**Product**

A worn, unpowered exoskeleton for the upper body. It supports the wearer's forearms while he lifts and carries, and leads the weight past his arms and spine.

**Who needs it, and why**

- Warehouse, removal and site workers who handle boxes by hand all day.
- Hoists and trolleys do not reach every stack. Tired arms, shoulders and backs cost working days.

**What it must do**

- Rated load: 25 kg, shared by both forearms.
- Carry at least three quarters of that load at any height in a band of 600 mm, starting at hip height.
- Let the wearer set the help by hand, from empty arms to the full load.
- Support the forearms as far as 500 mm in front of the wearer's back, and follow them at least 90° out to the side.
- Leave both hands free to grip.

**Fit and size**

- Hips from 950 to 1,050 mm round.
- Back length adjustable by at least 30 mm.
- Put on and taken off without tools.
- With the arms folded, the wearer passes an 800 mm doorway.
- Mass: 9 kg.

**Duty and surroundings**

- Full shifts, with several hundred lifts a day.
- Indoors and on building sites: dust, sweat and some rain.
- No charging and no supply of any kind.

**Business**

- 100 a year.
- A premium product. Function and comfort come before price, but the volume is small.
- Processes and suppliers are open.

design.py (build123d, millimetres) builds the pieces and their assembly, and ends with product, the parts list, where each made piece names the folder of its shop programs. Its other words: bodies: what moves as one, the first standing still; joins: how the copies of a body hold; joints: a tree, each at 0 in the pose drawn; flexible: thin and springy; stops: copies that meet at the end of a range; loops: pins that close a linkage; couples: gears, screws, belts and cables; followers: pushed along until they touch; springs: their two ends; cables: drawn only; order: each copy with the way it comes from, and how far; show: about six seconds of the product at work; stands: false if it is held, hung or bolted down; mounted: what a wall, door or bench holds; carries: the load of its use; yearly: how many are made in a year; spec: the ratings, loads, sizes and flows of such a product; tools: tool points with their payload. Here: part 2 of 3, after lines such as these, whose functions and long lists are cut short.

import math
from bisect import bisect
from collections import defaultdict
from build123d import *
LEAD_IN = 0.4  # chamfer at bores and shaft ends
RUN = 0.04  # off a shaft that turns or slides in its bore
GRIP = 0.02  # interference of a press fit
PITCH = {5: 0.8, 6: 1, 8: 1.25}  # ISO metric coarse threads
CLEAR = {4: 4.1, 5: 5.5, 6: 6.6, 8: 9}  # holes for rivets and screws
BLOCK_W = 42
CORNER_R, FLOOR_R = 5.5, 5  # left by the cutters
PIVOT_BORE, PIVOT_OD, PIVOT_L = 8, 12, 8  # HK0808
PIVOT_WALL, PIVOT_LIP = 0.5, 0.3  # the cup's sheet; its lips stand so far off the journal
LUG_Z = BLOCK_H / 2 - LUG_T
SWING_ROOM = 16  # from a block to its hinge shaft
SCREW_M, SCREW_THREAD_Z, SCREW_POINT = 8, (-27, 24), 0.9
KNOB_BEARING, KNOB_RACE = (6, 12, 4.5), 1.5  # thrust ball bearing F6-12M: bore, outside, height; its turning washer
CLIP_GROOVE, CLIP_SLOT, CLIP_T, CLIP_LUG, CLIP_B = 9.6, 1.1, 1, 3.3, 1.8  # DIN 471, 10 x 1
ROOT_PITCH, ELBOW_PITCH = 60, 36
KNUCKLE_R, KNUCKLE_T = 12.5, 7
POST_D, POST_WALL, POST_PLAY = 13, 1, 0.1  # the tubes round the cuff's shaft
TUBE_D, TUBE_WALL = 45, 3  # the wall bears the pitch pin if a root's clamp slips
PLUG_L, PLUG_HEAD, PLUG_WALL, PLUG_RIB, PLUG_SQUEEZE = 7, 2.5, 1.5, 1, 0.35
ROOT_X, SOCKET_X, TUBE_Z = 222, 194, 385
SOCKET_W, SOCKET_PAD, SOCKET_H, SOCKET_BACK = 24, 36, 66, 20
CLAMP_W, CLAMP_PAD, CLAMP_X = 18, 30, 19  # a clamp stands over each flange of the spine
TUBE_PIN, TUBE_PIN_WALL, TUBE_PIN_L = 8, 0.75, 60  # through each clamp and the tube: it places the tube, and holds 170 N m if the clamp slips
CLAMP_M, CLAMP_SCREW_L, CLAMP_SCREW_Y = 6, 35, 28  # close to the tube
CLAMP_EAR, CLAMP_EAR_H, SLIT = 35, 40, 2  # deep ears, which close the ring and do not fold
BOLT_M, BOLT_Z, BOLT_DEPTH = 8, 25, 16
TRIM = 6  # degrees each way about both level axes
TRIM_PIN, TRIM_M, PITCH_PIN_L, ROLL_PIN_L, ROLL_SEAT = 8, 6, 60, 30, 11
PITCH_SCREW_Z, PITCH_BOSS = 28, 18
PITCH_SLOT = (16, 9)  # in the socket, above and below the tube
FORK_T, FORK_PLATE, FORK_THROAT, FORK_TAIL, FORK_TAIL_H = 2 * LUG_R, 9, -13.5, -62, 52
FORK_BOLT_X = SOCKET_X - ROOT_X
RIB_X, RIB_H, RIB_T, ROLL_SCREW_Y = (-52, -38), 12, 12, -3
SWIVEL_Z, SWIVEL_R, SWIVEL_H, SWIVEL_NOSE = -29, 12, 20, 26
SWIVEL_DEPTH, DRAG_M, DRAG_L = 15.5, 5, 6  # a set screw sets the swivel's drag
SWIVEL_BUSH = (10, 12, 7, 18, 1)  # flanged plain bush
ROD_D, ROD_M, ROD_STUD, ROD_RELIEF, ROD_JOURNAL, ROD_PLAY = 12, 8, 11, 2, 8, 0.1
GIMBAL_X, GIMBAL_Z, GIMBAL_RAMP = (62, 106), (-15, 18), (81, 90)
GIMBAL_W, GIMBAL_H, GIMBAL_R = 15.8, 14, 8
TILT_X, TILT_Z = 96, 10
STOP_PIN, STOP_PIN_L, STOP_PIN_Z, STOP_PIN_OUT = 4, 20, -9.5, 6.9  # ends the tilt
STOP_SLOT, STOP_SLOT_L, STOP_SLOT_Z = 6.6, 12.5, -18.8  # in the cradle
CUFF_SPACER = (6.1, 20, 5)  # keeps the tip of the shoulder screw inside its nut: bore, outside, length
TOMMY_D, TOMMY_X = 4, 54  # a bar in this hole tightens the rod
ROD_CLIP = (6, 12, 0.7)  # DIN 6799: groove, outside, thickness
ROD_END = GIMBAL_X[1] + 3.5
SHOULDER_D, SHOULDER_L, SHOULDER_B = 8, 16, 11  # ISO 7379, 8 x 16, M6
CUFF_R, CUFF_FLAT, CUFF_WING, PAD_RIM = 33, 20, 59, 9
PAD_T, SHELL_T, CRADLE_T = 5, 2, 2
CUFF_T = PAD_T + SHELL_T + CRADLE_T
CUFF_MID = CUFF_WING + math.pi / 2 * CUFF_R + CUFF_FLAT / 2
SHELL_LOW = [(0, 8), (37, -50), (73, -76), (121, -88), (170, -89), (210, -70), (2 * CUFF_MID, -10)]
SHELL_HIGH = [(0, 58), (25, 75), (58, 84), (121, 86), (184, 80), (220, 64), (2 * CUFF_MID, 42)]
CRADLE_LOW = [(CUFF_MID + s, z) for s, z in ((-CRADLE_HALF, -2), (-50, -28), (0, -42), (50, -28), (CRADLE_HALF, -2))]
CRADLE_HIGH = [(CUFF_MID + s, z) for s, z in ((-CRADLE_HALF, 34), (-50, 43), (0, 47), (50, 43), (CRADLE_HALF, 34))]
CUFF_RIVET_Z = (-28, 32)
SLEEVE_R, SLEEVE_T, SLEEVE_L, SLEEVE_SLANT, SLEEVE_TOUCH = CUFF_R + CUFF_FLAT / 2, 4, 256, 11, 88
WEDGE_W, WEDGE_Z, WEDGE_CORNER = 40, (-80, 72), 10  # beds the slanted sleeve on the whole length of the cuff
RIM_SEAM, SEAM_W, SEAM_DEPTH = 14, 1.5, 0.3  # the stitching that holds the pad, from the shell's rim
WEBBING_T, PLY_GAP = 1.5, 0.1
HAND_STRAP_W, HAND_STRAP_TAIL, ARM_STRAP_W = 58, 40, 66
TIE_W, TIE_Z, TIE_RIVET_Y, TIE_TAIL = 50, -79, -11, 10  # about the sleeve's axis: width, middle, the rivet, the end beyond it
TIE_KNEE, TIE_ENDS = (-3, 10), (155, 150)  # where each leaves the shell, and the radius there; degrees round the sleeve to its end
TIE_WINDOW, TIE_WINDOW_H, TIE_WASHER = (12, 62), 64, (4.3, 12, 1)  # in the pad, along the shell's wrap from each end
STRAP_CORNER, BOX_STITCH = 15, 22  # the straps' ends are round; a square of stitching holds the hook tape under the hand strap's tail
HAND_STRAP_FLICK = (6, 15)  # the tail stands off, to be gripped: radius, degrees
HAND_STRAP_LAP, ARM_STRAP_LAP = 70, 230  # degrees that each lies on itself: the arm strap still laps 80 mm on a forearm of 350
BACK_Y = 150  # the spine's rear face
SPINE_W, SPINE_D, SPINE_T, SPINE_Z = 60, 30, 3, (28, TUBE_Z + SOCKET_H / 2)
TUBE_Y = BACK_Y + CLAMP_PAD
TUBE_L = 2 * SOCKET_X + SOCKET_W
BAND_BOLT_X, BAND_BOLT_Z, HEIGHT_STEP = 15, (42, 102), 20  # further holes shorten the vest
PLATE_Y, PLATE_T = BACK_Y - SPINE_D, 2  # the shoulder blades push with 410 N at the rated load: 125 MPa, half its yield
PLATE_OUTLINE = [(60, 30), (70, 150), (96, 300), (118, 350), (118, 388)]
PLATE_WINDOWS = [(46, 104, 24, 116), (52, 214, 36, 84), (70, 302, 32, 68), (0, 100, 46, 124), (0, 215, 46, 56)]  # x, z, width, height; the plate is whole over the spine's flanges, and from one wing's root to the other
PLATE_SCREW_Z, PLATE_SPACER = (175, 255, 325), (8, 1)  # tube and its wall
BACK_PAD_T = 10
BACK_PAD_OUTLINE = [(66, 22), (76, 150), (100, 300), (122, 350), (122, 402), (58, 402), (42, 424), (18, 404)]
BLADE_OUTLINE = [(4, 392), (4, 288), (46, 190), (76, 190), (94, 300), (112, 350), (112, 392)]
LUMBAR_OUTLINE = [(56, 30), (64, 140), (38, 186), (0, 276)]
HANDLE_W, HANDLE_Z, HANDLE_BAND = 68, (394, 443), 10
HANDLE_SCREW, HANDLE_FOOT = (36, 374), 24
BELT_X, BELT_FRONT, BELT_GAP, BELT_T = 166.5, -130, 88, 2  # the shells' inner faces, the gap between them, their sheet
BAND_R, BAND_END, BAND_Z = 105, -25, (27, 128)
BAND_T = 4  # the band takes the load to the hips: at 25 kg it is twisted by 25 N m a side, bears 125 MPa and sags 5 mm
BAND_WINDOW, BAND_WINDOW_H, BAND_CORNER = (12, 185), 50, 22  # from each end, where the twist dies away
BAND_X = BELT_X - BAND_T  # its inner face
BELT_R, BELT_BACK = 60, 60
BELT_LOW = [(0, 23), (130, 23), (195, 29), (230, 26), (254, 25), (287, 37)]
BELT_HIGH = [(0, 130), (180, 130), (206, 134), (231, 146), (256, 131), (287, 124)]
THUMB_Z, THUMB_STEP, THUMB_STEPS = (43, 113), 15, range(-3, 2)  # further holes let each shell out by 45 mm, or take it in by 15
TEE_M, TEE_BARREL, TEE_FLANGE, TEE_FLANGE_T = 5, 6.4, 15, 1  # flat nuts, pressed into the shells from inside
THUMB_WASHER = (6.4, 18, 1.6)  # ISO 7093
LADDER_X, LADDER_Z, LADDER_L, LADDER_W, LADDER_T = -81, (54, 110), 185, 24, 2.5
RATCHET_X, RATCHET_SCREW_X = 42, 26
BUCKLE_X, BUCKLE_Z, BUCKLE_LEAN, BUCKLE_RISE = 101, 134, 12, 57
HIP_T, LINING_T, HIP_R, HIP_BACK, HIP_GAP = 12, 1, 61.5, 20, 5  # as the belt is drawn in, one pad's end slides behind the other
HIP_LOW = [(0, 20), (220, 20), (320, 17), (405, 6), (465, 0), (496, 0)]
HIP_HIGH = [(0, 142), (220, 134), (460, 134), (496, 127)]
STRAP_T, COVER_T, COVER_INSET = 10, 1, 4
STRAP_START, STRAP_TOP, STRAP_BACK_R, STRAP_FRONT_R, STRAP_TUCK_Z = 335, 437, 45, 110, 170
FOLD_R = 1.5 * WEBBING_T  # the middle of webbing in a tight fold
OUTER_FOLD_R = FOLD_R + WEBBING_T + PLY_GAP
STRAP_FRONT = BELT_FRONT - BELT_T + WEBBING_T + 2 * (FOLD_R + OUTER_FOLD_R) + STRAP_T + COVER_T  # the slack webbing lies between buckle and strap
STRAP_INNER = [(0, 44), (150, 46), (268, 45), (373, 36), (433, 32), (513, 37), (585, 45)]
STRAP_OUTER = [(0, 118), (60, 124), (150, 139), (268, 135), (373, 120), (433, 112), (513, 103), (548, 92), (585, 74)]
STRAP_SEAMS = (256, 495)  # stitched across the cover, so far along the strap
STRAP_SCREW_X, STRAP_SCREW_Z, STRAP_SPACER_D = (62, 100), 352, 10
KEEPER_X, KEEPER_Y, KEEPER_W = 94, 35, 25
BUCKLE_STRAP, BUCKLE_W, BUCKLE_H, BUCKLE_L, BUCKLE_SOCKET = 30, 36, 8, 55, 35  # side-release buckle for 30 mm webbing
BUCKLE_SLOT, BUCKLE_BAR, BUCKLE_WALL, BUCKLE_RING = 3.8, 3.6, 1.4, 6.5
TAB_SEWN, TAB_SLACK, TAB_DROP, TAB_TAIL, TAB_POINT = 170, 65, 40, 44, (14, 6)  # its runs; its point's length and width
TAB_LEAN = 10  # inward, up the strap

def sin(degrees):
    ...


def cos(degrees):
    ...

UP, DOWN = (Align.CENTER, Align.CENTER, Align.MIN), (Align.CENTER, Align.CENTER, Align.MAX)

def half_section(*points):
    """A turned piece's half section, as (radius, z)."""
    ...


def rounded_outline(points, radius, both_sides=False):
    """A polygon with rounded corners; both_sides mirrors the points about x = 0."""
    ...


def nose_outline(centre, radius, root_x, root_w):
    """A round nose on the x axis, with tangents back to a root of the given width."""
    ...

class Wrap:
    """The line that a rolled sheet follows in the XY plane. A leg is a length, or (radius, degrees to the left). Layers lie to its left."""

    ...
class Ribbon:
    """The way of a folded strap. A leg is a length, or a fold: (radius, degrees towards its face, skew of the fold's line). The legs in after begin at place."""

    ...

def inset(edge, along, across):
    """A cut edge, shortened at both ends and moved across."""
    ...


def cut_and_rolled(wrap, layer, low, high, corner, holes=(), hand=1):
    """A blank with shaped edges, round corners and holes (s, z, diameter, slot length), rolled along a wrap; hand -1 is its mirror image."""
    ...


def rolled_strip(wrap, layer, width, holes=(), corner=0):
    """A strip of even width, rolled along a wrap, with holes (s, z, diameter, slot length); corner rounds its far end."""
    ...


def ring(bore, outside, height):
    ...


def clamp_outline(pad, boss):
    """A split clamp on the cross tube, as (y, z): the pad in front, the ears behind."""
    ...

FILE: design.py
def clamp_body(width, pad, boss=0):
    bore = (TUBE_D + RUN) / 2
    with BuildPart() as clamp:
        extrude(Plane.YZ * clamp_outline(pad, boss), amount=width / 2, both=True)
        with Locations(Plane.YZ.offset(width / 2), Plane.YZ.reverse().offset(width / 2)):
            CounterSinkHole(bore, bore + LEAD_IN, width, 90)
        Box(width, 2 * CLAMP_EAR, SLIT, align=(Align.CENTER, Align.MIN, Align.CENTER), mode=Mode.SUBTRACT)
        with Locations(Plane.XZ.offset(pad)), GridLocations(0, 2 * BOLT_Z, 1, 2):
            Hole(BOLT_M / 2, BOLT_DEPTH)
        with Locations((0, CLAMP_SCREW_Y)):
            Cylinder(CLAMP_M / 2, SOCKET_H, align=UP, mode=Mode.SUBTRACT)
            Cylinder(CLEAR[CLAMP_M] / 2, SOCKET_H, align=DOWN, mode=Mode.SUBTRACT)
    return clamp.part


def make_root_socket():
    with BuildPart() as socket:
        add(clamp_body(SOCKET_W, SOCKET_PAD, PITCH_BOSS))
        with BuildSketch():
            SlotOverall(*PITCH_SLOT, rotation=90)
        extrude(amount=SOCKET_H, both=True, mode=Mode.SUBTRACT)
        with Locations(Pos(0, 0, PITCH_SCREW_Z) * Rot(-90, 0, 0)):
            Cylinder(TRIM_M / 2, CLAMP_EAR, align=UP, mode=Mode.SUBTRACT)
        with Locations(Plane.XZ.offset(SOCKET_PAD)):
            Hole((TRIM_PIN - GRIP) / 2, SOCKET_PAD)  # through to the bore
    return socket.part


def make_spine_clamp():
    with BuildPart() as clamp:
        add(clamp_body(CLAMP_W, CLAMP_PAD))
        Hole(TUBE_PIN / 2)
    return clamp.part


def make_cross_tube():
    with BuildPart() as tube:
        with BuildSketch(Plane.YZ):
            Circle(TUBE_D / 2)
            Circle(TUBE_D / 2 - TUBE_WALL, mode=Mode.SUBTRACT)
        extrude(amount=TUBE_L / 2, both=True)
        with GridLocations(2 * SOCKET_X, 0, 2, 1):
            Hole((TRIM_PIN - GRIP) / 2)
        with GridLocations(2 * CLAMP_X, 0, 2, 1):
            Hole(TUBE_PIN / 2)
    return tube.part


# ======== Cuffs


def make_swivel():
    with BuildPart() as swivel:
        extrude(nose_outline(0, SWIVEL_R, SWIVEL_NOSE, 2 * SWIVEL_R), amount=SWIVEL_H / 2, both=True)
        Hole(SWIVEL_BUSH[1] / 2)
        with Locations(Plane.YZ.offset(SWIVEL_NOSE)):
            Hole(ROD_M / 2, SWIVEL_DEPTH)
        with Locations(Plane.XZ):
            Cylinder(DRAG_M / 2, 2 * SWIVEL_R, align=UP, mode=Mode.SUBTRACT)
    return swivel.part


def make_upper_post():
    return ring(POST_D - 2 * POST_WALL, POST_D, LUG_Z - SWIVEL_Z - SWIVEL_H / 2 - SWIVEL_BUSH[4] - POST_PLAY)


def make_lower_post():
    return ring(POST_D - 2 * POST_WALL, POST_D, LUG_Z + SWIVEL_Z - SWIVEL_H / 2 - SWIVEL_BUSH[4])


def make_cuff_rod():
    """Along z, measured from the post."""
    stud, core, r = SWIVEL_NOSE - ROD_STUD, ROD_M / 2 - SCREW_POINT, ROD_JOURNAL / 2 - RUN
    groove, _, clip = ROD_CLIP
    shoulder, slot = GIMBAL_X[0] - ROD_PLAY, GIMBAL_X[1] + ROD_PLAY
    with BuildPart() as rod:
        revolve(half_section(
            (0, stud), (core, stud), (ROD_M / 2, stud + SCREW_POINT), (ROD_M / 2, SWIVEL_NOSE - ROD_RELIEF), (core, SWIVEL_NOSE - ROD_RELIEF), (core, SWIVEL_NOSE),
            (ROD_D / 2, SWIVEL_NOSE), (ROD_D / 2, shoulder), (r, shoulder),
            (r, slot), (groove / 2, slot), (groove / 2, slot + clip + 0.05), (r, slot + clip + 0.05), (r, ROD_END - LEAD_IN), (r - LEAD_IN, ROD_END), (0, ROD_END)), Axis.Z)
        with Locations(Plane.YZ * Pos(0, TOMMY_X)):
            Hole(TOMMY_D / 2, ROD_D)
    return rod.part


def make_cuff_spacer():
    return ring(*CUFF_SPACER)


def gimbal_outline():
    (tail, tip), (neck, head), (low, high), half = GIMBAL_X, GIMBAL_RAMP, GIMBAL_Z, GIMBAL_H / 2
    with BuildSketch() as outline:
        Polygon((tail, -half), (neck, -half), (head, low), (tip, low), (tip, high), (head, high), (neck, half), (tail, half), align=None)
        fillet([v for v in outline.vertices() if abs(v.X - neck) < 0.01], CORNER_R)
        fillet([v for v in outline.vertices() if v.X > head - 0.01], GIMBAL_R)
    return outline.sketch


def make_gimbal():
    with BuildPart() as gimbal:
        extrude(Plane.XZ * gimbal_outline(), amount=GIMBAL_W / 2, both=True)
        with Locations(Plane.YZ):
            Hole(ROD_JOURNAL / 2, 2 * ROD_END)
        with Locations(Plane.XZ * Pos(TILT_X, TILT_Z)):
            Hole(SHOULDER_D / 2 + RUN)
        with Locations(Plane.XZ * Pos(TILT_X, STOP_PIN_Z)):
            Hole(STOP_PIN / 2)
    return gimbal.part


def cuff_wrap(wing):
    return Wrap((SLEEVE_R, CUFF_R + wing), -90, wing, (CUFF_R, -90), CUFF_FLAT, (CUFF_R, -90), wing)


def lapped_wrap(lap, *tail):
    """A strap that goes once round the sleeve, climbs on to its own end, and lies on itself for lap degrees."""
    outer, knee, flat = SLEEVE_R + WEBBING_T + PLY_GAP, SLEEVE_R / 2, 2 * WEBBING_T
    ramp = math.sqrt((outer - knee) ** 2 + flat**2 - (SLEEVE_R - knee) ** 2)
    climb = math.degrees(math.atan2(ramp, SLEEVE_R - knee) + math.atan2(flat, outer - knee))
    return Wrap((SLEEVE_R, 0), -90, (SLEEVE_R, climb - 360), ramp, (knee, -climb), flat, (outer, -lap), *tail)


def tie_wrap(radius, end):
    """A strap that starts on the inside of the shell's wing, and runs on to the sleeve and round it."""
    wing, (knee_y, knee) = SLEEVE_R + PAD_T - WEBBING_T, TIE_KNEE
    centre = Vector(knee - wing, knee_y)
    turn = math.degrees(math.acos((radius - knee) / centre.length) - math.atan2(centre.Y, centre.X) - math.pi)
    return Wrap((-wing, TIE_RIVET_Y - TIE_TAIL), 90, knee_y - TIE_RIVET_Y + TIE_TAIL, (knee, -turn), -centre.dot(Vector(sin(turn), cos(turn))), (radius, turn - end))


CUFF_WRAP, PAD_WRAP = cuff_wrap(CUFF_WING), cuff_wrap(CUFF_WING + PAD_RIM)
PAD_LAYER, SHELL_LAYER, CRADLE_LAYER = (0, PAD_T), (PAD_T, PAD_T + SHELL_T), (PAD_T + SHELL_T, CUFF_T)
SLEEVE_WRAP, SLEEVE_LAYER = Wrap((SLEEVE_R, 0), -90, (SLEEVE_R, -354)), (-SLEEVE_T, 0)
SLEEVE_AXIS = Pos(0, 0, SLEEVE_TOUCH) * Rot(SLEEVE_SLANT, 0, 0) * Pos(0, SLEEVE_R)
HAND_WRAP, ARM_WRAP = lapped_wrap(HAND_STRAP_LAP, 2 * WEBBING_T, HAND_STRAP_FLICK, HAND_STRAP_TAIL), lapped_wrap(ARM_STRAP_LAP)
UNDER_WRAP, OVER_WRAP = tie_wrap(SLEEVE_R, TIE_ENDS[0]), tie_wrap(SLEEVE_R + WEBBING_T + PLY_GAP, TIE_ENDS[1])
WEBBING = (0, WEBBING_T)
BOX_STITCH_AT = HAND_WRAP.length - HAND_STRAP_TAIL / 2
TIE_RIVET = (SLEEVE_AXIS * Pos(0, TIE_RIVET_Y, TIE_Z)).position  # in the cuff


def rivet_holes():
    """Two rivets lie in the middle of the cuff, and one in each wing."""
    wing = CUFF_R + CUFF_WING - TIE_RIVET.Y
    return [(s, z, CLEAR[4], 0) for s, z in (*((CUFF_MID, z) for z in CUFF_RIVET_Z), (wing, TIE_RIVET.Z), (2 * CUFF_MID - wing, TIE_RIVET.Z))]


def make_cuff_cradle():
    holes = [(CUFF_MID, 0, 8.7, 0), *rivet_holes()]  # the middle one takes a clinch nut M6
    holes += [(CUFF_MID, STOP_SLOT_Z, STOP_SLOT, STOP_SLOT_L)]
    return cut_and_rolled(CUFF_WRAP, CRADLE_LAYER, CRADLE_LOW, CRADLE_HIGH, 18, holes)


def within_seam(layer, rim, hand):
    """The part of a layer that lies further than rim from the shell's edge."""
    return cut_and_rolled(CUFF_WRAP, layer, inset(SHELL_LOW, rim, rim), inset(SHELL_HIGH, rim, -rim), 30 - rim, hand=hand)


def cuff_shell(hand):
    holes = [(CUFF_MID, 0, 13, 0), *rivet_holes()]
    with BuildPart() as seam:
        add(within_seam((SHELL_LAYER[1] - SEAM_DEPTH, CUFF_T), RIM_SEAM - SEAM_W / 2, hand))
        add(within_seam((PAD_T, CUFF_T + SHELL_T), RIM_SEAM + SEAM_W / 2, hand), mode=Mode.SUBTRACT)
    with BuildPart() as shell:
        add(cut_and_rolled(CUFF_WRAP, SHELL_LAYER, SHELL_LOW, SHELL_HIGH, 25, holes, hand))
        add(seam.part, mode=Mode.SUBTRACT)
    return shell.part


def cuff_pad(hand):
    low, high = ([(s * PAD_WRAP.length / CUFF_WRAP.length, z + way * 2) for s, z in edge] for edge, way in ((SHELL_LOW, -1), (SHELL_HIGH, 1)))
    with BuildPart() as pad:
        add(cut_and_rolled(PAD_WRAP, PAD_LAYER, low, high, 25, [(CUFF_MID + PAD_RIM, z, 13, 0) for z in (0, *CUFF_RIVET_Z)], hand))
        for first, last in (TIE_WINDOW, [CUFF_WRAP.length - s for s in reversed(TIE_WINDOW)]):
            with Locations((0, 0, hand * TIE_RIVET.Z)):
                add(PAD_WRAP.window(PAD_LAYER, first + PAD_RIM, last + PAD_RIM, TIE_WINDOW_H, PAD_T), mode=Mode.SUBTRACT)
    return pad.part


def make_cuff_wedge():
    with BuildPart() as wedge:
        with BuildSketch(Plane.XZ), Locations((0, sum(WEDGE_Z) / 2)):
            RectangleRounded(WEDGE_W, WEDGE_Z[1] - WEDGE_Z[0], WEDGE_CORNER)
        extrude(amount=-SLEEVE_R)
        with Locations(SLEEVE_AXIS):
            Cylinder(SLEEVE_R, 2 * SLEEVE_L, mode=Mode.SUBTRACT)
    return wedge.part


def make_right_cuff_shell():
    return cuff_shell(1)


def make_left_cuff_shell():
    return cuff_shell(-1)


def make_right_cuff_pad():
    return cuff_pad(1)


def make_left_cuff_pad():
    return cuff_pad(-1)


def make_sleeve():
    return rolled_strip(SLEEVE_WRAP, SLEEVE_LAYER, SLEEVE_L)


def make_hand_strap():
    with BuildPart() as strap:
        add(rolled_strip(HAND_WRAP, WEBBING, HAND_STRAP_W, corner=STRAP_CORNER))
        with BuildSketch(HAND_WRAP.frame(BOX_STITCH_AT, WEBBING_T) * Rot(-90, 0, 0)):
            Rectangle(BOX_STITCH + SEAM_W, BOX_STITCH + SEAM_W)
            Rectangle(BOX_STITCH - SEAM_W, BOX_STITCH - SEAM_W, mode=Mode.SUBTRACT)
        extrude(amount=SEAM_DEPTH, both=True, mode=Mode.SUBTRACT)
    return strap.part


def make_arm_strap():
    return rolled_strip(ARM_WRAP, WEBBING, ARM_STRAP_W, corner=STRAP_CORNER)


def make_under_strap():
    return rolled_strip(UNDER_WRAP, WEBBING, TIE_W, [(TIE_TAIL, 0, CLEAR[4])], STRAP_CORNER)


def make_over_strap():
    return rolled_strip(OVER_WRAP, WEBBING, TIE_W, [(TIE_TAIL, 0, CLEAR[4])], STRAP_CORNER)


# ======== Vest

BAND_BOLTS = [(x, z) for x in (-BAND_BOLT_X, BAND_BOLT_X) for z in BAND_BOLT_Z]
CLAMP_BOLTS = [(x, TUBE_Z + z) for x in (-CLAMP_X, CLAMP_X) for z in (-BOLT_Z, BOLT_Z)]
SPINE_HOLES = [(x, z + k * HEIGHT_STEP, CLEAR[6]) for x, z in BAND_BOLTS for k in range(3)]
SPINE_HOLES += [(0, z, CLEAR[5]) for z in PLATE_SCREW_Z] + [(x, z, CLEAR[BOLT_M]) for x, z in CLAMP_BOLTS]
STRAP_SCREWS = [(side * x, STRAP_SCREW_Z) for side in (-1, 1) for x in STRAP_SCREW_X]
HANDLE_SCREWS = [(side * HANDLE_SCREW[0], HANDLE_SCREW[1]) for side in (-1, 1)]


def make_spine():
    """A channel that opens towards the wearer; its rear face is at y = 0."""
    with BuildPart() as spine:
        with BuildSketch(Plane.XY.offset(SPINE_Z[0])):
            Rectangle(SPINE_W, SPINE_D, align=(Align.CENTER, Align.MAX))
            with Locations((0, -SPINE_T)):
                Rectangle(SPINE_W - 2 * SPINE_T, SPINE_D, align=(Align.CENTER, Align.MAX), mode=Mode.SUBTRACT)
        extrude(amount=SPINE_Z[1] - SPINE_Z[0])
        for x, z, diameter in SPINE_HOLES:
            with Locations(Plane.XZ * Pos(x, z)):
                Hole(diameter / 2)
    return spine.part


def make_back_plate():
    with BuildPart() as plate:
        with BuildSketch():
            add(rounded_outline(PLATE_OUTLINE, 12, True))
            for x, z, width, height in PLATE_WINDOWS:
                with Locations([(side, z) for side in {-x, x}]):
                    RectangleRounded(width, height, 8, mode=Mode.SUBTRACT)
            with Locations([(0, z) for z in PLATE_SCREW_Z]):
                Circle(CLEAR[5] / 2, mode=Mode.SUBTRACT)
            with Locations(STRAP_SCREWS + HANDLE_SCREWS):
                Circle(3.2, mode=Mode.SUBTRACT)  # for clinch nuts M5
        extrude(amount=PLATE_T)
    return plate.part


def make_plate_spacer():
    tube, wall = PLATE_SPACER
    return ring(tube - 2 * wall, tube, SPINE_D - SPINE_T)


def flat_pad(outline, thickness, holes=()):
    with BuildPart() as pad:
        with BuildSketch():
            add(outline)
            for point in holes:
                with Locations(point):
                    Circle(8, mode=Mode.SUBTRACT)
        extrude(amount=thickness)
    return pad.part


def make_back_pad():
    return flat_pad(rounded_outline(BACK_PAD_OUTLINE, 9, True), BACK_PAD_T, STRAP_SCREWS + HANDLE_SCREWS + [(0, z) for z in PLATE_SCREW_Z])


def make_blade_cushion():
    return flat_pad(rounded_outline(BLADE_OUTLINE, 14), BACK_PAD_T)


def make_lumbar_cushion():
    return flat_pad(rounded_outline(LUMBAR_OUTLINE, 8, True), BACK_PAD_T)


def make_carry_loop():
    with BuildPart() as loop:
        with BuildSketch():
            with Locations((0, HANDLE_Z[0])):
                Ellipse(HANDLE_W / 2, HANDLE_Z[1] - HANDLE_Z[0])
                Ellipse(HANDLE_W / 2 - HANDLE_BAND, HANDLE_Z[1] - HANDLE_Z[0] - HANDLE_BAND, mode=Mode.SUBTRACT)
                Rectangle(2 * HANDLE_W, 2 * HANDLE_W, align=(Align.CENTER, Align.MIN), mode=Mode.INTERSECT)
            with Locations(HANDLE_SCREWS):
                RectangleRounded(HANDLE_FOOT, 2 * (HANDLE_Z[0] - HANDLE_SCREW[1]) + HANDLE_BAND, 4)
                Circle(CLEAR[5] / 2, mode=Mode.SUBTRACT)
        extrude(amount=WEBBING_T)
    return loop.part


BAND_SIDE, BAND_BACK = BACK_Y - BAND_R - BAND_END, 2 * (BAND_X - BAND_R)
BAND_WRAP, BAND_LAYER = Wrap((-BAND_X, BAND_END), 90, BAND_SIDE, (BAND_R, -90), BAND_BACK, (BAND_R, -90), BAND_SIDE), (0, BAND_T)
BELT_FLAT = BELT_X - BELT_R  # where the belt's flat front ends
BELT_WRAP = Wrap((BELT_X, BELT_BACK), -90, BELT_BACK - BELT_FRONT - BELT_R, (BELT_R, -90), BELT_FLAT - BELT_GAP / 2)
BELT_LAYER = (0, BELT_T)
HIP_WRAP = Wrap((BAND_X - BAND_R - HIP_BACK, BACK_Y), 0, HIP_BACK, (BAND_R, -90), BACK_Y - BAND_R - BELT_FRONT - HIP_R, (HIP_R, -90), BAND_X - HIP_R - HIP_GAP / 2)
HIP_LAYER, LINING_LAYER = (-HIP_T, 0), (-HIP_T - LINING_T, -HIP_T)
BELT_LOW[-1], BELT_HIGH[-1] = (BELT_WRAP.length, BELT_LOW[-1][1]), (BELT_WRAP.length, BELT_HIGH[-1][1])
HIP_LOW[-1], HIP_HIGH[-1] = (HIP_WRAP.length, HIP_LOW[-1][1]), (HIP_WRAP.length, HIP_HIGH[-1][1])


def front_screws(side):
    """The M5 screws in one half of the belt's front, as (distance from the middle, z)."""
    x = RATCHET_X + RATCHET_SCREW_X if side > 0 else -LADDER_X
    return [(x, z) for z in LADDER_Z] + [(BUCKLE_X, BUCKLE_Z)]


def make_rear_band():
    middle = sum(BAND_Z) / 2
    holes = [(BAND_WRAP.length / 2 + x, z - middle, CLEAR[6]) for x, z in BAND_BOLTS]
    holes += [(s, z - middle, 8.7) for s in (-BAND_END, BAND_WRAP.length + BAND_END) for z in THUMB_Z]  # for clinch nuts M6
    with BuildPart() as band:
        add(rolled_strip(BAND_WRAP, BAND_LAYER, BAND_Z[1] - BAND_Z[0], holes))
        for first, last in (BAND_WINDOW, [BAND_WRAP.length - s for s in reversed(BAND_WINDOW)]):
            add(BAND_WRAP.window(BAND_LAYER, first, last, BAND_WINDOW_H, BAND_CORNER), mode=Mode.SUBTRACT)
    return band.part


def belt_shell(side):
    holes = [(BELT_BACK + k * THUMB_STEP, z, CLEAR[6], 0) for k in THUMB_STEPS for z in THUMB_Z]
    holes += [(BELT_WRAP.length + BELT_GAP / 2 - x, z, TEE_BARREL, 0) for x, z in front_screws(side)]
    return cut_and_rolled(BELT_WRAP, BELT_LAYER, BELT_LOW, BELT_HIGH, 10, holes, side)


def hip_pad(side):
    holes = [(HIP_WRAP.ends[2] + BACK_Y - BAND_R, z, 14, 0) for z in THUMB_Z]
    holes += [(HIP_WRAP.length + HIP_GAP / 2 - x, z, TEE_FLANGE + 2, 0) for x, z in front_screws(side)[:2]]
    return cut_and_rolled(HIP_WRAP, HIP_LAYER, HIP_LOW, HIP_HIGH, 16, holes, side)


def hip_lining(side):
    return cut_and_rolled(HIP_WRAP, LINING_LAYER, inset(HIP_LOW, COVER_INSET, COVER_INSET), inset(HIP_HIGH, COVER_INSET, -COVER_INSET), 8, hand=side)


def make_left_belt_shell():
    return belt_shell(1)


def make_right_belt_shell():
    return belt_shell(-1)


def make_left_hip_pad():
    return hip_pad(1)


def make_right_hip_pad():
    return hip_pad(-1)


def make_left_hip_lining():
    return hip_lining(1)


def make_right_hip_lining():
    return hip_lining(-1)


# The strap's wrap lies in the product's YZ plane, and its z is the product's x.
STRAP_WRAP = Wrap(
    (PLATE_Y, STRAP_START), 90, STRAP_TOP - STRAP_BACK_R - STRAP_START, (STRAP_BACK_R, 90), PLATE_Y - STRAP_BACK_R - STRAP_FRONT_R - STRAP_FRONT,
    (STRAP_FRONT_R, 90), STRAP_TOP - STRAP_FRONT_R - STRAP_TUCK_Z, (30, 35), 38)
STRAP_LAYER, COVER_LAYER = (-STRAP_T, 0), (-STRAP_T - COVER_T, -STRAP_T)
STRAP_INNER[-1], STRAP_OUTER[-1] = (STRAP_WRAP.length, STRAP_INNER[-1][1]), (STRAP_WRAP.length, STRAP_OUTER[-1][1])
KEEPER_WRAP = Wrap((-24, 0), 0, 7, (4, 60), 4, (3, -60), 18, (3, -60), 4, (4, 60), 7)
# The anchor is drawn in the buckle's side view: x along it, y from its back to its front.
ANCHOR_R, JOG_R, JOG_ANGLE = 2.5, 3, 45  # it loops round the bar, and comes down on itself
ANCHOR_JOG = (2 * ANCHOR_R - PLY_GAP - 2 * JOG_R * (1 - cos(JOG_ANGLE))) / sin(JOG_ANGLE)
ANCHOR_WRAP = Wrap((-BUCKLE_RISE - 10, WEBBING_T), 0, BUCKLE_RISE - 22.6, (ANCHOR_R, 180), 4, (JOG_R, JOG_ANGLE), ANCHOR_JOG, (JOG_R, -JOG_ANGLE), 23)
FOLDED = (-WEBBING_T, 0)
LOCK_END, LOCK_Z = BUCKLE_L - BUCKLE_SOCKET + 1, 5.4  # where the webbing folds behind the plug; the middle of its turn over the bar
LOCK_SLOTS = [BUCKLE_L - BUCKLE_SOCKET - BUCKLE_BAR - BUCKLE_SLOT / 2 - k * (BUCKLE_BAR + BUCKLE_SLOT) for k in (0, 1)]

def tab_ribbon(side):
    """In the buckle's coordinates, from the loose tail: under the end bar, which pinches it, over the middle bar, and back behind the buckle to the strap."""
    tail, standing, (outer, inner) = WEBBING_T / 2 + PLY_GAP, -WEBBING_T / 2, LOCK_SLOTS
    before = TAB_POINT[0], TAB_TAIL, (FOLD_R, 180, -45), TAB_DROP, (OUTER_FOLD_R, -180, 0)
    lock = LOCK_END - outer - FOLD_R, (FOLD_R, 90, 0), LOCK_Z - tail - FOLD_R, ((outer - inner) / 2, -180, 0), LOCK_Z - standing - FOLD_R, (FOLD_R, -90, 0), LOCK_END - inner - FOLD_R
    slack = (FOLD_R, 180, 0), TAB_SLACK, (OUTER_FOLD_R, -180, side * (BUCKLE_LEAN + TAB_LEAN) / 2), TAB_SEWN
    return Ribbon(before, Pos(LOCK_END, 0, tail) * Rot(0, 0, 180), lock + slack)


def strap_holes(diameter):
    return [(STRAP_SCREW_Z - STRAP_START, x, diameter) for x in STRAP_SCREW_X]


def shoulder_pad(side):
    return cut_and_rolled(STRAP_WRAP, STRAP_LAYER, STRAP_INNER, STRAP_OUTER, 12, strap_holes(STRAP_SPACER_D), side)


def shoulder_cover(side):
    face = COVER_LAYER[0]
    with BuildPart() as cover:
        add(cut_and_rolled(STRAP_WRAP, COVER_LAYER, inset(STRAP_INNER, COVER_INSET, COVER_INSET), inset(STRAP_OUTER, COVER_INSET, -COVER_INSET), 8, strap_holes(CLEAR[5]), side))
        for s in STRAP_SEAMS:
            with Locations(STRAP_WRAP.frame(s, face)):
                Box(SEAM_W, 2 * SEAM_DEPTH, 2 * BELT_X, mode=Mode.SUBTRACT)
    return cover.part


def make_left_shoulder_pad():
    return shoulder_pad(1)


def make_right_shoulder_pad():
    return shoulder_pad(-1)


def make_left_shoulder_cover():
    return shoulder_cover(1)


def make_right_shoulder_cover():
    return shoulder_cover(-1)


def make_strap_keeper():
    return rolled_strip(KEEPER_WRAP, WEBBING, KEEPER_W)


def make_buckle_anchor():
    with BuildPart() as anchor:
        add(rolled_strip(ANCHOR_WRAP, FOLDED, BUCKLE_STRAP))
        with Locations(Plane.XZ * Pos(-BUCKLE_RISE, 0)):
            Hole(CLEAR[5] / 2)
    return anchor.part


def buckle_tab(side):
    ribbon = tab_ribbon(side)
    with BuildPart() as tab:
        for k in range(len(ribbon.legs)):
            for n, (place, skew) in enumerate(ribbon.cuts(k)):
                with BuildSketch(place * Rot(0, 0, skew) * Plane.YZ.location):
                    Rectangle(BUCKLE_STRAP / cos(skew) if k or n else TAB_POINT[1], WEBBING_T)
            loft()
    return tab.part


def make_left_buckle_tab():
    return buckle_tab(1)


def make_right_buckle_tab():
    return buckle_tab(-1)


# ======== Bought parts

HEADS = {  # diameter, height, key
    "ISO4762": {6: (10, 6, 5)},
    "ISO7380": {5: (9.5, 2.75, 3), 6: (10.5, 3.3, 4), 8: (14, 4.4, 5)},
    "ISO4026": {5: (5, 0, 2.5), 6: (6, 0, 3)},
}


def make_screw(standard, d, length):
    head, height, key = HEADS[standard][d]
    with BuildPart() as screw:
        Cylinder(d / 2, length, align=DOWN)
        chamfer(screw.edges().group_by(Axis.Z)[0], 0.6)
        if standard == "ISO7380":
            with BuildSketch(Plane.XZ):
                with BuildLine():
                    Polyline((0.2 * head, height), (0, height), (0, 0), (head / 2, 0), (head / 2, 0.15 * height))
                    RadiusArc((0.2 * head, height), (head / 2, 0.15 * height), 0.55 * head)
                make_face()
            revolve(axis=Axis.Z)
        elif height:
            Cylinder(head / 2, height, align=UP)
            chamfer(screw.edges().group_by(Axis.Z)[-1], 0.05 * head)
        with BuildSketch(Plane.XY.offset(height)):
            RegularPolygon(key / 2, 6, major_radius=False)
        extrude(amount=-0.55 * key, mode=Mode.SUBTRACT)
    return screw.part


def make_hex_bolt(d, length, flats, height):
    with BuildPart() as bolt:
        Cylinder(d / 2, length, align=DOWN)
        chamfer(bolt.edges().group_by(Axis.Z)[0], 0.6)
        with BuildSketch():
            RegularPolygon(flats / 2, 6, major_radius=False)
        extrude(amount=height)
    return bolt.part


def make_lock_nut(d, flats, height):
    with BuildPart() as nut:
        with BuildSketch():
            RegularPolygon(flats / 2, 6, major_radius=False)
        extrude(amount=0.74 * height)
        Cylinder(0.45 * flats, height, align=UP)
        Hole(d / 2)
    return nut.part


def make_clinch_nut(d, shank, body, height):
    with BuildPart() as nut:
        Cylinder(body / 2, height, align=UP)
        Cylinder(shank / 2, 0.9, align=DOWN)
        Hole(d / 2)
    return nut.part


def make_tee_nut():
    with BuildPart() as nut:
        Cylinder(TEE_FLANGE / 2, TEE_FLANGE_T, align=UP)
        Cylinder(TEE_BARREL / 2, BELT_T, align=DOWN)
        Hole(TEE_M / 2)
    return nut.part


def make_dowel(d, length, edge=None):
    with BuildPart() as dowel:
        Cylinder(d / 2, length, align=UP)
        chamfer(dowel.edges().filter_by(GeomType.CIRCLE), edge or d / 10)
    return dowel.part


def make_pivot_cup():
    with BuildPart() as cup:
        Cylinder(PIVOT_OD / 2, PIVOT_L, align=UP)
        chamfer(cup.edges().filter_by(GeomType.CIRCLE), PIVOT_LIP)
        Hole(PIVOT_BORE / 2 + PIVOT_LIP)
        add(make_pivot_needles(), mode=Mode.SUBTRACT)
    return cup.part


def make_pivot_needles():
    with BuildPart() as needles:
        with Locations((0, 0, PIVOT_L / 2)):
            Cylinder(PIVOT_OD / 2 - PIVOT_WALL, PIVOT_L - 2 * PIVOT_WALL)
        Hole(PIVOT_BORE / 2)
    return needles.part


def make_thrust_seat():
    """The thrust bearing's standing washer, with its caged balls."""
    bore, outside, height = KNOB_BEARING
    return ring(bore + 0.2, outside, height - KNOB_RACE)


def make_thrust_race():
    bore, outside, _ = KNOB_BEARING
    return ring(bore, outside - 0.2, KNOB_RACE)


def make_bush(bore, outside, length, flange, thickness):
    """The flange's underside is at z = 0."""
    with BuildPart() as bush:
        Cylinder(outside / 2, length - thickness, align=DOWN)
        chamfer(bush.edges().group_by(Axis.Z)[0], LEAD_IN)
        Cylinder(flange / 2, thickness, align=UP)
        Hole(bore / 2)
    return bush.part


def make_circlip():
    inner = CLIP_GROOVE / 2
    with BuildPart() as clip:
        with BuildSketch():
            with Locations((0, 0.2 * CLIP_B)):
                Circle(inner + 0.8 * CLIP_B)
            with Locations((0, -0.6 * inner)):
                Rectangle(8.4, inner + CLIP_LUG, align=(Align.CENTER, Align.MAX))
            Circle(inner + CLIP_LUG, mode=Mode.INTERSECT)
            Circle(inner, mode=Mode.SUBTRACT)
            Rectangle(2.4, 2 * (inner + CLIP_LUG), align=(Align.CENTER, Align.MAX), mode=Mode.SUBTRACT)
            with Locations((-2.7, -6), (2.7, -6)):
                Circle(0.75, mode=Mode.SUBTRACT)
        extrude(amount=CLIP_T)
    return clip.part


def make_rod_clip():
    groove, outside, thickness = ROD_CLIP
    with BuildPart() as clip:
        add(ring(groove, outside, thickness))
        Box(outside, 0.85 * groove, 2 * thickness, align=(Align.MIN, Align.CENTER, Align.CENTER), mode=Mode.SUBTRACT)
    return clip.part


def make_shoulder_screw():
    with BuildPart() as screw:
        revolve(half_section((0, SHOULDER_L + 5.5), (6, SHOULDER_L + 5.5), (6.5, SHOULDER_L + 5), (6.5, SHOULDER_L), (SHOULDER_D / 2, SHOULDER_L), (SHOULDER_D / 2, 0), (2.3, 0), (2.3, -2.6), (3, -2.6), (3, 0.6 - SHOULDER_B), (2.4, -SHOULDER_B), (0, -SHOULDER_B)), Axis.Z)
        with BuildSketch(Plane.XY.offset(SHOULDER_L + 5.5)):
            RegularPolygon(2, 6, major_radius=False)
        extrude(amount=-3.3, mode=Mode.SUBTRACT)
    return screw.part


def make_thumb_screw():
    with BuildPart() as screw:
        with Locations((0, 0, 15)):
            Cylinder(12, 5, align=DOWN)
        chamfer(screw.edges().filter_by(GeomType.CIRCLE), 0.6)
        with Locations((0, 0, 12.5)), PolarLocations(12, 30):
            Box(0.8, 0.8, 5, rotation=(0, 0, 45), mode=Mode.SUBTRACT)
        Cylinder(6, 10, align=UP)
        Cylinder(3, 12, align=DOWN)
        chamfer(screw.edges().group_by(Axis.Z)[0], 0.6)
    return screw.part


def make_tube_plug():
    """The head's underside is at z = 0; two soft ribs grip the tube's bore."""
    bore = TUBE_D / 2 - TUBE_WALL
    with BuildPart() as plug:
        Cylinder(TUBE_D / 2, PLUG_HEAD, align=UP)
        fillet(plug.edges().group_by(Axis.Z)[-1], PLUG_WALL)
        Cylinder(bore - PLUG_RIB, PLUG_L, align=DOWN)
        with Locations((0, 0, -PLUG_L / 3), (0, 0, -2 * PLUG_L / 3)):
            Cylinder(bore + PLUG_SQUEEZE, PLUG_RIB)
        Cylinder(bore - PLUG_RIB - PLUG_WALL, PLUG_L, align=DOWN, mode=Mode.SUBTRACT)
    return plug.part


RIVET_GRIP = SHELL_T + CRADLE_T
TIE_GRIP = RIVET_GRIP + WEBBING_T + TIE_WASHER[2]


def make_rivet(grip):
    with BuildPart() as rivet:
        with BuildSketch(Plane.XZ):
            with BuildLine():
                RadiusArc((0, 2.4), (3.5, 0), 3.75)
                Polyline((3.5, 0), (2, 0), (2, -grip), (3.5, -grip))
                RadiusArc((3.5, -grip), (0, -grip - 2.4), 3.75)
                Line((0, -grip - 2.4), (0, 2.4))
            make_face()
        revolve(axis=Axis.Z)
    return rivet.part


def make_buckle_socket():
    deep = BUCKLE_SOCKET - 1.6 * BUCKLE_BAR - BUCKLE_SLOT  # the pocket for the prongs
    with BuildPart() as socket:
        with BuildSketch():
            with Locations((-BUCKLE_SOCKET / 2, 0)):
                RectangleRounded(BUCKLE_SOCKET, BUCKLE_W, 0.1 * BUCKLE_W)
            with Locations((-BUCKLE_RING - 0.45 * (deep - BUCKLE_RING), 0)), GridLocations(0, 1.24 * BUCKLE_W, 1, 2):  # bays for the fingers
                Ellipse(0.42 * (deep - BUCKLE_RING), 0.27 * BUCKLE_W, mode=Mode.SUBTRACT)
        extrude(amount=BUCKLE_H)
        with BuildSketch(Plane.XZ):
            Polygon((0, 0), (0, BUCKLE_H), (-deep * 0.7, BUCKLE_H), (-BUCKLE_SOCKET, 0.72 * BUCKLE_H), (-BUCKLE_SOCKET, 0.28 * BUCKLE_H), (-deep * 0.7, 0), align=None)
        extrude(amount=BUCKLE_W, both=True, mode=Mode.INTERSECT)
        with Locations((-deep / 2, 0, BUCKLE_H / 2)):
            Box(deep, 0.84 * BUCKLE_W, BUCKLE_H - 2 * BUCKLE_WALL, mode=Mode.SUBTRACT)
        with Locations((-BUCKLE_RING - 0.43 * (deep - BUCKLE_RING), 0, BUCKLE_H / 2)):
            Box(0.86 * (deep - BUCKLE_RING), BUCKLE_W + 1, BUCKLE_H - 2 * BUCKLE_WALL, mode=Mode.SUBTRACT)
        with Locations((-BUCKLE_SOCKET + BUCKLE_BAR + BUCKLE_SLOT / 2, 0)):
            Box(BUCKLE_SLOT, BUCKLE_STRAP + 1, 3 * BUCKLE_H, mode=Mode.SUBTRACT)
    return socket.part


def make_buckle_plug():
    tip, base = BUCKLE_SOCKET - 1.6 * BUCKLE_BAR - BUCKLE_SLOT - 1, BUCKLE_L - BUCKLE_SOCKET
    arm, thick = 0.42 * BUCKLE_W - 0.2, 0.09 * BUCKLE_W
    with BuildPart() as plug:
        with BuildSketch(Plane.XY.offset(BUCKLE_WALL + 0.2)):
            for side in (-1, 1):  # prongs, each with a shoulder behind the socket's mouth
                with BuildLine():
                    Polyline((1, side * (arm - thick)), (1, side * arm), (-BUCKLE_RING - 0.2, side * arm), (-BUCKLE_RING - 0.2, side * BUCKLE_W / 2))
                    Spline((-BUCKLE_RING - 0.2, side * BUCKLE_W / 2), (-0.5 * (BUCKLE_RING + tip), side * 0.47 * BUCKLE_W), (-tip, side * 0.24 * BUCKLE_W))
                    Polyline((-tip, side * 0.24 * BUCKLE_W), (-tip, side * 0.17 * BUCKLE_W), (-0.5 * (BUCKLE_RING + tip), side * (arm - thick)), (1, side * (arm - thick)))
                make_face()
            with Locations((1 - tip * 0.42, 0)):
                Rectangle(tip * 0.84, 0.12 * BUCKLE_W)
        extrude(amount=BUCKLE_H - 2 * BUCKLE_WALL - 0.4)
        with BuildSketch(Plane.XZ):
            Polygon((0.1, 0), (0.1, BUCKLE_H), (0.2 * base, BUCKLE_H), (base, 0.7 * BUCKLE_H), (base, 0.3 * BUCKLE_H), (0.2 * base, 0), align=None)
        extrude(amount=BUCKLE_W / 2, both=True)
        fillet(plug.edges().group_by(Axis.X)[-1].filter_by(Axis.Z), 0.1 * BUCKLE_W)
        with Locations([(x, 0) for x in LOCK_SLOTS]):
            Box(BUCKLE_SLOT, BUCKLE_STRAP + 1, 3 * BUCKLE_H, mode=Mode.SUBTRACT)
    return plug.part


RATCHET_L, RATCHET_W, RATCHET_FLOOR, RATCHET_H, RATCHET_AXLE = 46, 32, 4.5, 18, (9, 13.5)
TOOTH, TOOTH_H, TEETH = 4, 1, range(-15, 9)  # counted from the pawl: it draws the belt in by 60 mm, or lets it out by 32
PAWL_X = 20  # from the buckle's mouth


def make_ladder_strap():
    """Its eye is at the origin; a boss lifts it to the floor of the ratchet."""
    pawl = RATCHET_X + PAWL_X - LADDER_X
    with BuildPart() as strap:
        with BuildSketch(Plane.XY.offset(RATCHET_FLOOR)), Locations(((LADDER_L - LADDER_W) / 2 + 3, 0)):
            RectangleRounded(LADDER_L + 6, LADDER_W, 9)
        extrude(amount=LADDER_T)
        Cylinder(8, RATCHET_FLOOR, align=UP)
        Hole(CLEAR[5] / 2)
        with BuildSketch(Plane.XZ):
            with Locations([(pawl + k * TOOTH, RATCHET_FLOOR + LADDER_T) for k in TEETH]):
                Polygon((0, 0), (1 - TOOTH, 0), (0, -TOOTH_H), align=None)
        extrude(amount=LADDER_W / 2 - 3, both=True, mode=Mode.SUBTRACT)
    return strap.part


def make_ratchet_base():
    """Its mouth is at x = 0; the pawl drops into the strap's teeth."""
    top = RATCHET_FLOOR + LADDER_T
    with BuildPart() as base:
        with BuildSketch(Plane.XZ) as side:
            Polygon((0, 0), (RATCHET_L, 0), (RATCHET_L, top + 2), (18, RATCHET_H), (0, RATCHET_H), align=None)
            fillet([v for v in side.vertices() if v.Y > 1], 4)
        extrude(amount=RATCHET_W / 2, both=True)
        with Locations((0, 0, RATCHET_FLOOR)):
            Box(3 * RATCHET_L, LADDER_W + 1, RATCHET_H, align=UP, mode=Mode.SUBTRACT)
        with Locations((RATCHET_SCREW_X, 0, RATCHET_FLOOR)):
            CounterBoreHole(CLEAR[5] / 2, 5, 3)
        with BuildSketch(Plane.XZ):
            Polygon((PAWL_X - 4, top + 2), (PAWL_X - 4, top + 0.8), (PAWL_X, top + 0.8), (PAWL_X, top + 2), align=None)
        extrude(amount=LADDER_W / 2 + 0.5, both=True)
        with BuildSketch(Plane.XZ):
            Polygon((PAWL_X, top + 1), (PAWL_X - 3, top + 1), (PAWL_X, top - 0.5), align=None)
        extrude(amount=LADDER_W / 2 - 4, both=True)
        with Locations(Plane.XZ * Pos(*RATCHET_AXLE)):
            Hole(2)
    return base.part


def make_ratchet_lever():
    x, z = RATCHET_AXLE
    with BuildPart() as lever:
        with BuildSketch(Plane.XY.offset(RATCHET_H + 0.2)):
            with BuildLine():
                Line((2, -RATCHET_W / 2), (2, RATCHET_W / 2))
                Spline((2, RATCHET_W / 2), (36, RATCHET_W / 2 - 1), (64, 3))
                ThreePointArc((64, 3), (65.5, 0), (64, -3))
                Spline((64, -3), (36, 1 - RATCHET_W / 2), (2, -RATCHET_W / 2))
            make_face()
            with Locations((RATCHET_SCREW_X + 2, 0)):
                RectangleRounded(22, 18, 4, mode=Mode.SUBTRACT)
            with Locations((48, 0)):
                SlotOverall(12, 5, rotation=90, mode=Mode.SUBTRACT)
        extrude(amount=2.5)
        with Locations(Plane.XZ * Pos(x, z)):
            Cylinder(6, LADDER_W)
            Cylinder(2, RATCHET_W)
    return lever.part


# ======== Where each copy sits, what holds it, and the order in which it goes in

PLACES, BODIES = defaultdict(list), defaultdict(list, vest=[])
JOINS, JOINTS, STOPS, LOOPS, COUPLES, FOLLOWERS, SPRINGS, TOOLS, CABLES = ([] for _ in range(9))
X, Y, Z = Vector(1, 0, 0), Vector(0, 1, 0), Vector(0, 0, 1)
WORLD = Location()


def swing(room, half_width, radius):
    """How far a part of that radius turns from straight, before it meets a corner of its fork."""
    return 180 - math.degrees(math.atan2(half_width, room) + math.asin(radius / math.hypot(room, half_width)))


def back_swing(heel, roll):
    """How far the root swings back with its second hinge so bent, before the heel block's flank meets the socket's ears."""
    behind = SOCKET_PAD + FORK_T / 2 + CLAMP_EAR
    beside = -FORK_BOLT_X - SOCKET_W / 2 + (BOLT_Z - CLAMP_EAR_H / 2) * sin(roll)
    return swing(behind, -beside, BLOCK_W / 2 - ROOT_PITCH * sin(heel)) - heel


HINGE_SWING = swing(SWING_ROOM, BLOCK_W / 2, KNUCKLE_R)
FORK_SWING = swing(-FORK_THROAT, FORK_T / 2, KNUCKLE_R)
TILT = math.degrees(math.atan2(STOP_SLOT_L / 2, -STOP_SLOT_Z) + (STOP_SLOT - STOP_PIN) / 2 / (TILT_Z - STOP_PIN_Z))
SWIVEL_SWING = swing(SWING_ROOM, BLOCK_W / 2, SWIVEL_R + 0.05)


def seat(piece, body, place):
    PLACES[piece].append(place)
    BODIES[body].append(f"{piece}-{len(PLACES[piece])}")
    return BODIES[body][-1]


def point(frame, *xyz):
    return list((frame * Pos(*xyz)).position)


def way(frame, direction):
    return list((frame * Pos(direction)).position - frame.position)


def facing(frame, xyz, direction):
    """A place in a frame, with its z along a direction."""
    return frame * Plane(xyz, z_dir=direction).location


def put(copies, frame=WORLD, direction=Z, travel=30, **more):
    return {"put": copies if isinstance(copies, list) else [copies], "from": way(frame, direction), "travel": travel, **more}


def group(name, steps, *way_in):
    """Steps that are done aside, and the one that brings the group in."""
    return [{"group": name, "steps": steps}, put(f"@{name}", *way_in)]


def join(how, base, *copies):
    JOINS.extend([copy, base, how] for copy in copies)


def joint(name, kind, on, moves, frame, axis, **more):
    JOINTS.append({"name": name, "type": kind, "on": on, "moves": moves, "at": point(frame), "axis": way(frame, axis), **more})


def fit_back_frame():
    spine = seat("Spine", "vest", Pos(0, BACK_Y))
    tube_at = Pos(0, TUBE_Y, TUBE_Z)
    clamps, tube = [seat("Spine clamp", "vest", tube_at * Pos(x, 0)) for x in (-CLAMP_X, CLAMP_X)], seat("Cross tube", "vest", tube_at)
    JOINS.extend([tube, clamp, "clamp"] for clamp in clamps)
    steps = [put(spine), put(clamps, WORLD, Y)]
    steps += [put([seat("Button screw M8x16", "vest", facing(WORLD, (x, BACK_Y - SPINE_T, z), -Y)) for x, z in CLAMP_BOLTS], WORLD, -Y, 50)]
    pins = [seat("Tube pin", "vest", tube_at * Pos(x, 0, -TUBE_PIN_L / 2)) for x in (-CLAMP_X, CLAMP_X)]
    for pin, clamp in zip(pins, clamps):
        join("press", pin, clamp, tube)
    steps += [put(tube, WORLD, X, TUBE_L), put(pins, WORLD, Z, SOCKET_H)]
    steps += [put([seat("Cap screw M6x35", "vest", facing(tube_at, (x, CLAMP_SCREW_Y, -CLAMP_EAR_H / 2), -Z)) for x in (-CLAMP_X, CLAMP_X)], WORLD, -Z, CLAMP_SCREW_L + 5)]
    band = seat("Rear band", "vest", Pos(0, 0, sum(BAND_Z) / 2))
    nuts = {side: [seat("Clinch nut M6", "vest", facing(WORLD, (side * BAND_X, 0, z), -side * X)) for z in THUMB_Z] for side in (-1, 1)}
    join("press", band, *nuts[-1], *nuts[1])
    steps += group("rear band", [put(band), put(nuts[-1], WORLD, X, 10), put(nuts[1], WORLD, -X, 10)], WORLD, -Z, 140)
    steps += [put([seat("Button screw M6x16", "vest", facing(WORLD, (x, BACK_Y + BAND_T, z), Y)) for x, z in BAND_BOLTS], WORLD, Y)]
    steps += [put([seat("Lock nut M6", "vest", facing(WORLD, (x, BACK_Y - SPINE_T, z), -Y)) for x, z in BAND_BOLTS], WORLD, -Y)]
    plate_at = Plane.XZ.offset(-PLATE_Y).location
    plate = seat("Back plate", "vest", plate_at)
    nuts = [seat("Clinch nut M5", "vest", plate_at * Pos(x, z, PLATE_T)) for x, z in STRAP_SCREWS]
    rear_nuts = [seat("Clinch nut M5", "vest", facing(plate_at, (x, z, 0), -Z)) for x, z in HANDLE_SCREWS]
    join("press", plate, *nuts, *rear_nuts)
    steps += [put([seat("Plate spacer", "vest", facing(WORLD, (0, PLATE_Y, z), Y)) for z in PLATE_SCREW_Z], WORLD, -Y)]
    steps += group("back plate", [put(plate), put(nuts, WORLD, -Y, 10), put(rear_nuts, WORLD, Y, 10)], WORLD, -Y, 40)
    steps += [put([seat("Button screw M5x40", "vest", plate_at * Pos(0, z, PLATE_T)) for z in PLATE_SCREW_Z], WORLD, -Y, 45)]
    steps += [put([seat("Lock nut M5", "vest", facing(WORLD, (0, BACK_Y, z), Y)) for z in PLATE_SCREW_Z], WORLD, Y)]
    pad_at = plate_at * Pos(0, 0, PLATE_T)
    feet = [pad_at * Pos(x, z, WEBBING_T) for x, z in HANDLE_SCREWS]
    steps += [put(seat("Carry loop", "vest", pad_at), WORLD, -Y), put([seat("Washer M5", "vest", foot) for foot in feet], WORLD, -Y)]
    steps += [put([seat("Button screw M5x8", "vest", foot * Pos(0, 0, 1)) for foot in feet], WORLD, -Y)]
    pad = seat("Back pad", "vest", pad_at)
    cushions = [seat("Lumbar cushion", "vest", pad_at * Pos(0, 0, BACK_PAD_T)), seat("Blade cushion", "vest", pad_at * Pos(0, 0, BACK_PAD_T))]
    cushions += [seat("Blade cushion", "vest", pad_at * Pos(0, 0, 2 * BACK_PAD_T) * Rot(0, 180, 0))]
    join("glue", pad, *cushions)  # laminated
    join("glue", plate, pad)  # self-adhesive hook-and-loop tape
    return steps + group("back pad", [put(pad), put(cushions, WORLD, -Y)], WORLD, -Y, 40)


def fit_belt_half(name, side):
    """A front shell with its buckles; its hip pad; its shoulder strap."""
    Name, flip = name.capitalize(), Rot(0, 0 if side > 0 else 180, 0)
    front = Plane.XZ.offset(BELT_T - BELT_FRONT).location
    shell = seat(f"{Name} belt shell", "vest", flip)
    nuts = [seat("Tee nut M5", "vest", facing(WORLD, (side * x, BELT_FRONT, z), Y)) for x, z in front_screws(side)]
    join("press", shell, *nuts)
    aside, ratchets = [put(shell), put(nuts, WORLD, Y, 10)], {}
    for z in LADDER_Z if side > 0 else ():
        place = front * Pos(RATCHET_X, z)
        ratchets[z] = seat("Ratchet base", "vest", place)
        aside += [put([ratchets[z], seat("Ratchet lever", "vest", place)], WORLD, -Y)]
        aside += [put(seat("Button screw M5x6", "vest", place * Pos(RATCHET_SCREW_X, 0, RATCHET_FLOOR - 3)), WORLD, -Y)]
    buckle = front * Pos(side * BUCKLE_X, BUCKLE_Z) * Rot(0, 0, 90 - side * BUCKLE_LEAN) * Pos(BUCKLE_RISE, 0)
    socket, plug = seat("Buckle socket", "vest", buckle), seat("Buckle plug", "vest", buckle)
    anchor, tab = seat("Buckle anchor", "vest", buckle * Rot(90, 0, 0)), seat(f"{Name} buckle tab", "vest", buckle)
    aside += group(f"{name} buckle", [put([socket, plug]), {"put": [anchor], "in_place": "threaded"}], WORLD, -Y)
    aside += [put(seat("Washer M5", "vest", buckle * Pos(-BUCKLE_RISE, 0, 2 * WEBBING_T)), WORLD, -Y)]
    aside += [put(seat("Button screw M5x8", "vest", buckle * Pos(-BUCKLE_RISE, 0, 2 * WEBBING_T + 1)), WORLD, -Y)]
    steps = group(f"{name} belt shell", aside, WORLD, side * X, 60)
    holes = [facing(WORLD, (side * (BELT_X + BELT_T), 0, z), side * X) for z in THUMB_Z]
    steps += [put([seat("Washer M6", "vest", hole) for hole in holes], WORLD, side * X)]
    steps += [put([seat("Thumb screw", "vest", hole * Pos(0, 0, THUMB_WASHER[2])) for hole in holes], WORLD, side * X)]
    for z in LADDER_Z if side > 0 else ():
        ladder = seat("Ladder strap", "vest", front * Pos(LADDER_X, z))
        join("snap", ratchets[z], ladder)
        steps += [put(ladder, WORLD, -X, LADDER_L)]
        steps += [put(seat("Button screw M5x12", "vest", front * Pos(LADDER_X, z, RATCHET_FLOOR + LADDER_T)), WORLD, -Y)]
    pad, lining = seat(f"{Name} hip pad", "vest", flip), seat(f"{Name} hip lining", "vest", flip)
    join("glue", pad, lining)  # laminated
    # The pad's front half lies free in the shell, which slides on it as the belt is opened or let out.
    join("glue", pad, "Rear band-1")  # self-adhesive hook-and-loop tape, so the pad comes off for washing
    steps += group(f"{name} hip pad", [put(pad), put(lining, WORLD, -side * X, 200)], WORLD, -Z, 160)
    strap, cover = (seat(f"{Name} shoulder {layer}", "vest", Plane.YZ.location) for layer in ("pad", "cover"))
    keeper = seat("Strap keeper", "vest", Pos(side * KEEPER_X, KEEPER_Y, STRAP_TOP + STRAP_T + COVER_T) * Rot(90, 0, 0))
    join("glue", strap, cover)  # laminated
    join("sew", cover, keeper, tab)  # the tab by a box stitch over its last 45 mm
    sleeves = [seat("Strap spacer", "vest", facing(WORLD, (side * x, PLATE_Y, STRAP_SCREW_Z), Y)) for x in STRAP_SCREW_X]  # the screws clamp these, not the foam
    sewn = [put(strap), put(sleeves, WORLD, Y, 15), put(cover, WORLD, side * X, 120), put(keeper)]
    straps = group(f"{name} shoulder strap", sewn, WORLD, Z, 340)
    rear = [facing(WORLD, (side * x, PLATE_Y + STRAP_T + COVER_T, STRAP_SCREW_Z), Y) for x in STRAP_SCREW_X]
    straps += [put([seat("Washer M5", "vest", place) for place in rear], WORLD, Y), put([seat("Button screw M5x16", "vest", place * Pos(0, 0, 1)) for place in rear], WORLD, Y)]
    return steps, straps + [{"put": [tab], "in_place": "threaded"}]


def fit_root(name, side, pose, after):
    """The socket that pitches on the cross tube, and the fork that rolls on the socket."""
    body = f"{name} socket"
    tube_end = Pos(side * SOCKET_X, TUBE_Y, TUBE_Z)
    at = tube_end * Rot(pose["pitch"], 0, 0)
    pivot = at * Pos(0, -SOCKET_PAD - FORK_T / 2, -BOLT_Z)
    fork_at = pivot * Rot(0, side * pose["roll"], 0) * Pos(-side * FORK_BOLT_X, 0, BOLT_Z)
    socket, fork = seat("Root socket", body, at), seat(f"{name.capitalize()} fork", f"{name} fork", fork_at)
    pitch_pin = seat("Pitch pin", "vest", tube_end * Pos(0, 0, SOCKET_H / 2 - PITCH_PIN_L))  # driven flush with the socket, right through both walls
    roll_pin = seat("Roll pin", body, facing(at, (0, ROLL_SEAT - SOCKET_PAD, 0), -Y))
    plug = seat("Tube plug", "vest", facing(tube_end, (side * SOCKET_W / 2, 0, 0), side * X))
    join("press", "Cross tube-1", pitch_pin, plug)
    join("press", socket, roll_pin)

    def pitch_tip(angle):
        return (PITCH_SCREW_Z * sin(angle) + (TRIM_M / 2 - 0.6) * abs(sin(angle)) + TRIM_PIN / 2) / cos(angle)

    def roll_tip(angle):
        return BOLT_Z * sin(angle) + TRIM_PIN / 2

    pitch_screw_at = facing(at, (0, pitch_tip(pose["pitch"]) + 16, PITCH_SCREW_Z), Y)
    roll_screw_at = facing(fork_at, (side * (FORK_BOLT_X - roll_tip(pose["roll"]) - 25), ROLL_SCREW_Y, 0), -side * X)
    pitch_screw, roll_screw = seat("Set screw M6x16", f"{name} pitch screw", pitch_screw_at), seat("Cap screw M6x25", f"{name} roll screw", roll_screw_at)
    bolts = [seat("Button screw M8x20", body, facing(at, (0, -SOCKET_PAD - FORK_PLATE, z), -Y)) for z in (-BOLT_Z, BOLT_Z)]
    clamp_screw = seat("Cap screw M6x35", body, facing(at, (0, CLAMP_SCREW_Y, -CLAMP_EAR_H / 2), -Z))
    joint(f"{name} pitch", "hinge", "vest", body, at, X, range=[-TRIM - pose["pitch"], TRIM - pose["pitch"]], holds_by=[socket, "Cross tube-1"], after=after)
    joint(f"{name} roll", "hinge", body, f"{name} fork", pivot, side * Y, range=[-TRIM - pose["roll"], TRIM - pose["roll"]], holds_by=[bolts[1], fork], after=after)
    for axis, on, place, tip, pair in (("pitch", body, pitch_screw_at, pitch_tip, [pitch_screw, pitch_pin]), ("roll", f"{name} fork", roll_screw_at, roll_tip, [roll_screw, roll_pin])):
        turns = [360 * (tip(end) - tip(pose[axis])) / PITCH[TRIM_M] for end in (-TRIM, TRIM)]
        joint(f"{name} {axis} screw", "screw", on, f"{name} {axis} screw", place, Z, pitch=PITCH[TRIM_M], range=turns, after=after)  # the trim's range; the screw itself can be run right out
        FOLLOWERS.append({"joint": f"{name} {axis}", "between": pair, "toward": 1})
    steps = group(body, [put(socket), put(roll_pin, at, -Y)], WORLD, side * X, 30)
    steps += [put(pitch_pin, WORLD, Z, 70), put(plug, WORLD, side * X, 15), put(pitch_screw, at, Y), put(clamp_screw, at, -Z, CLAMP_SCREW_L + 5), put(fork, at, -Y), put(bolts, at, -Y), put(roll_screw, roll_screw_at)]
    return fork_at, socket, fork, steps
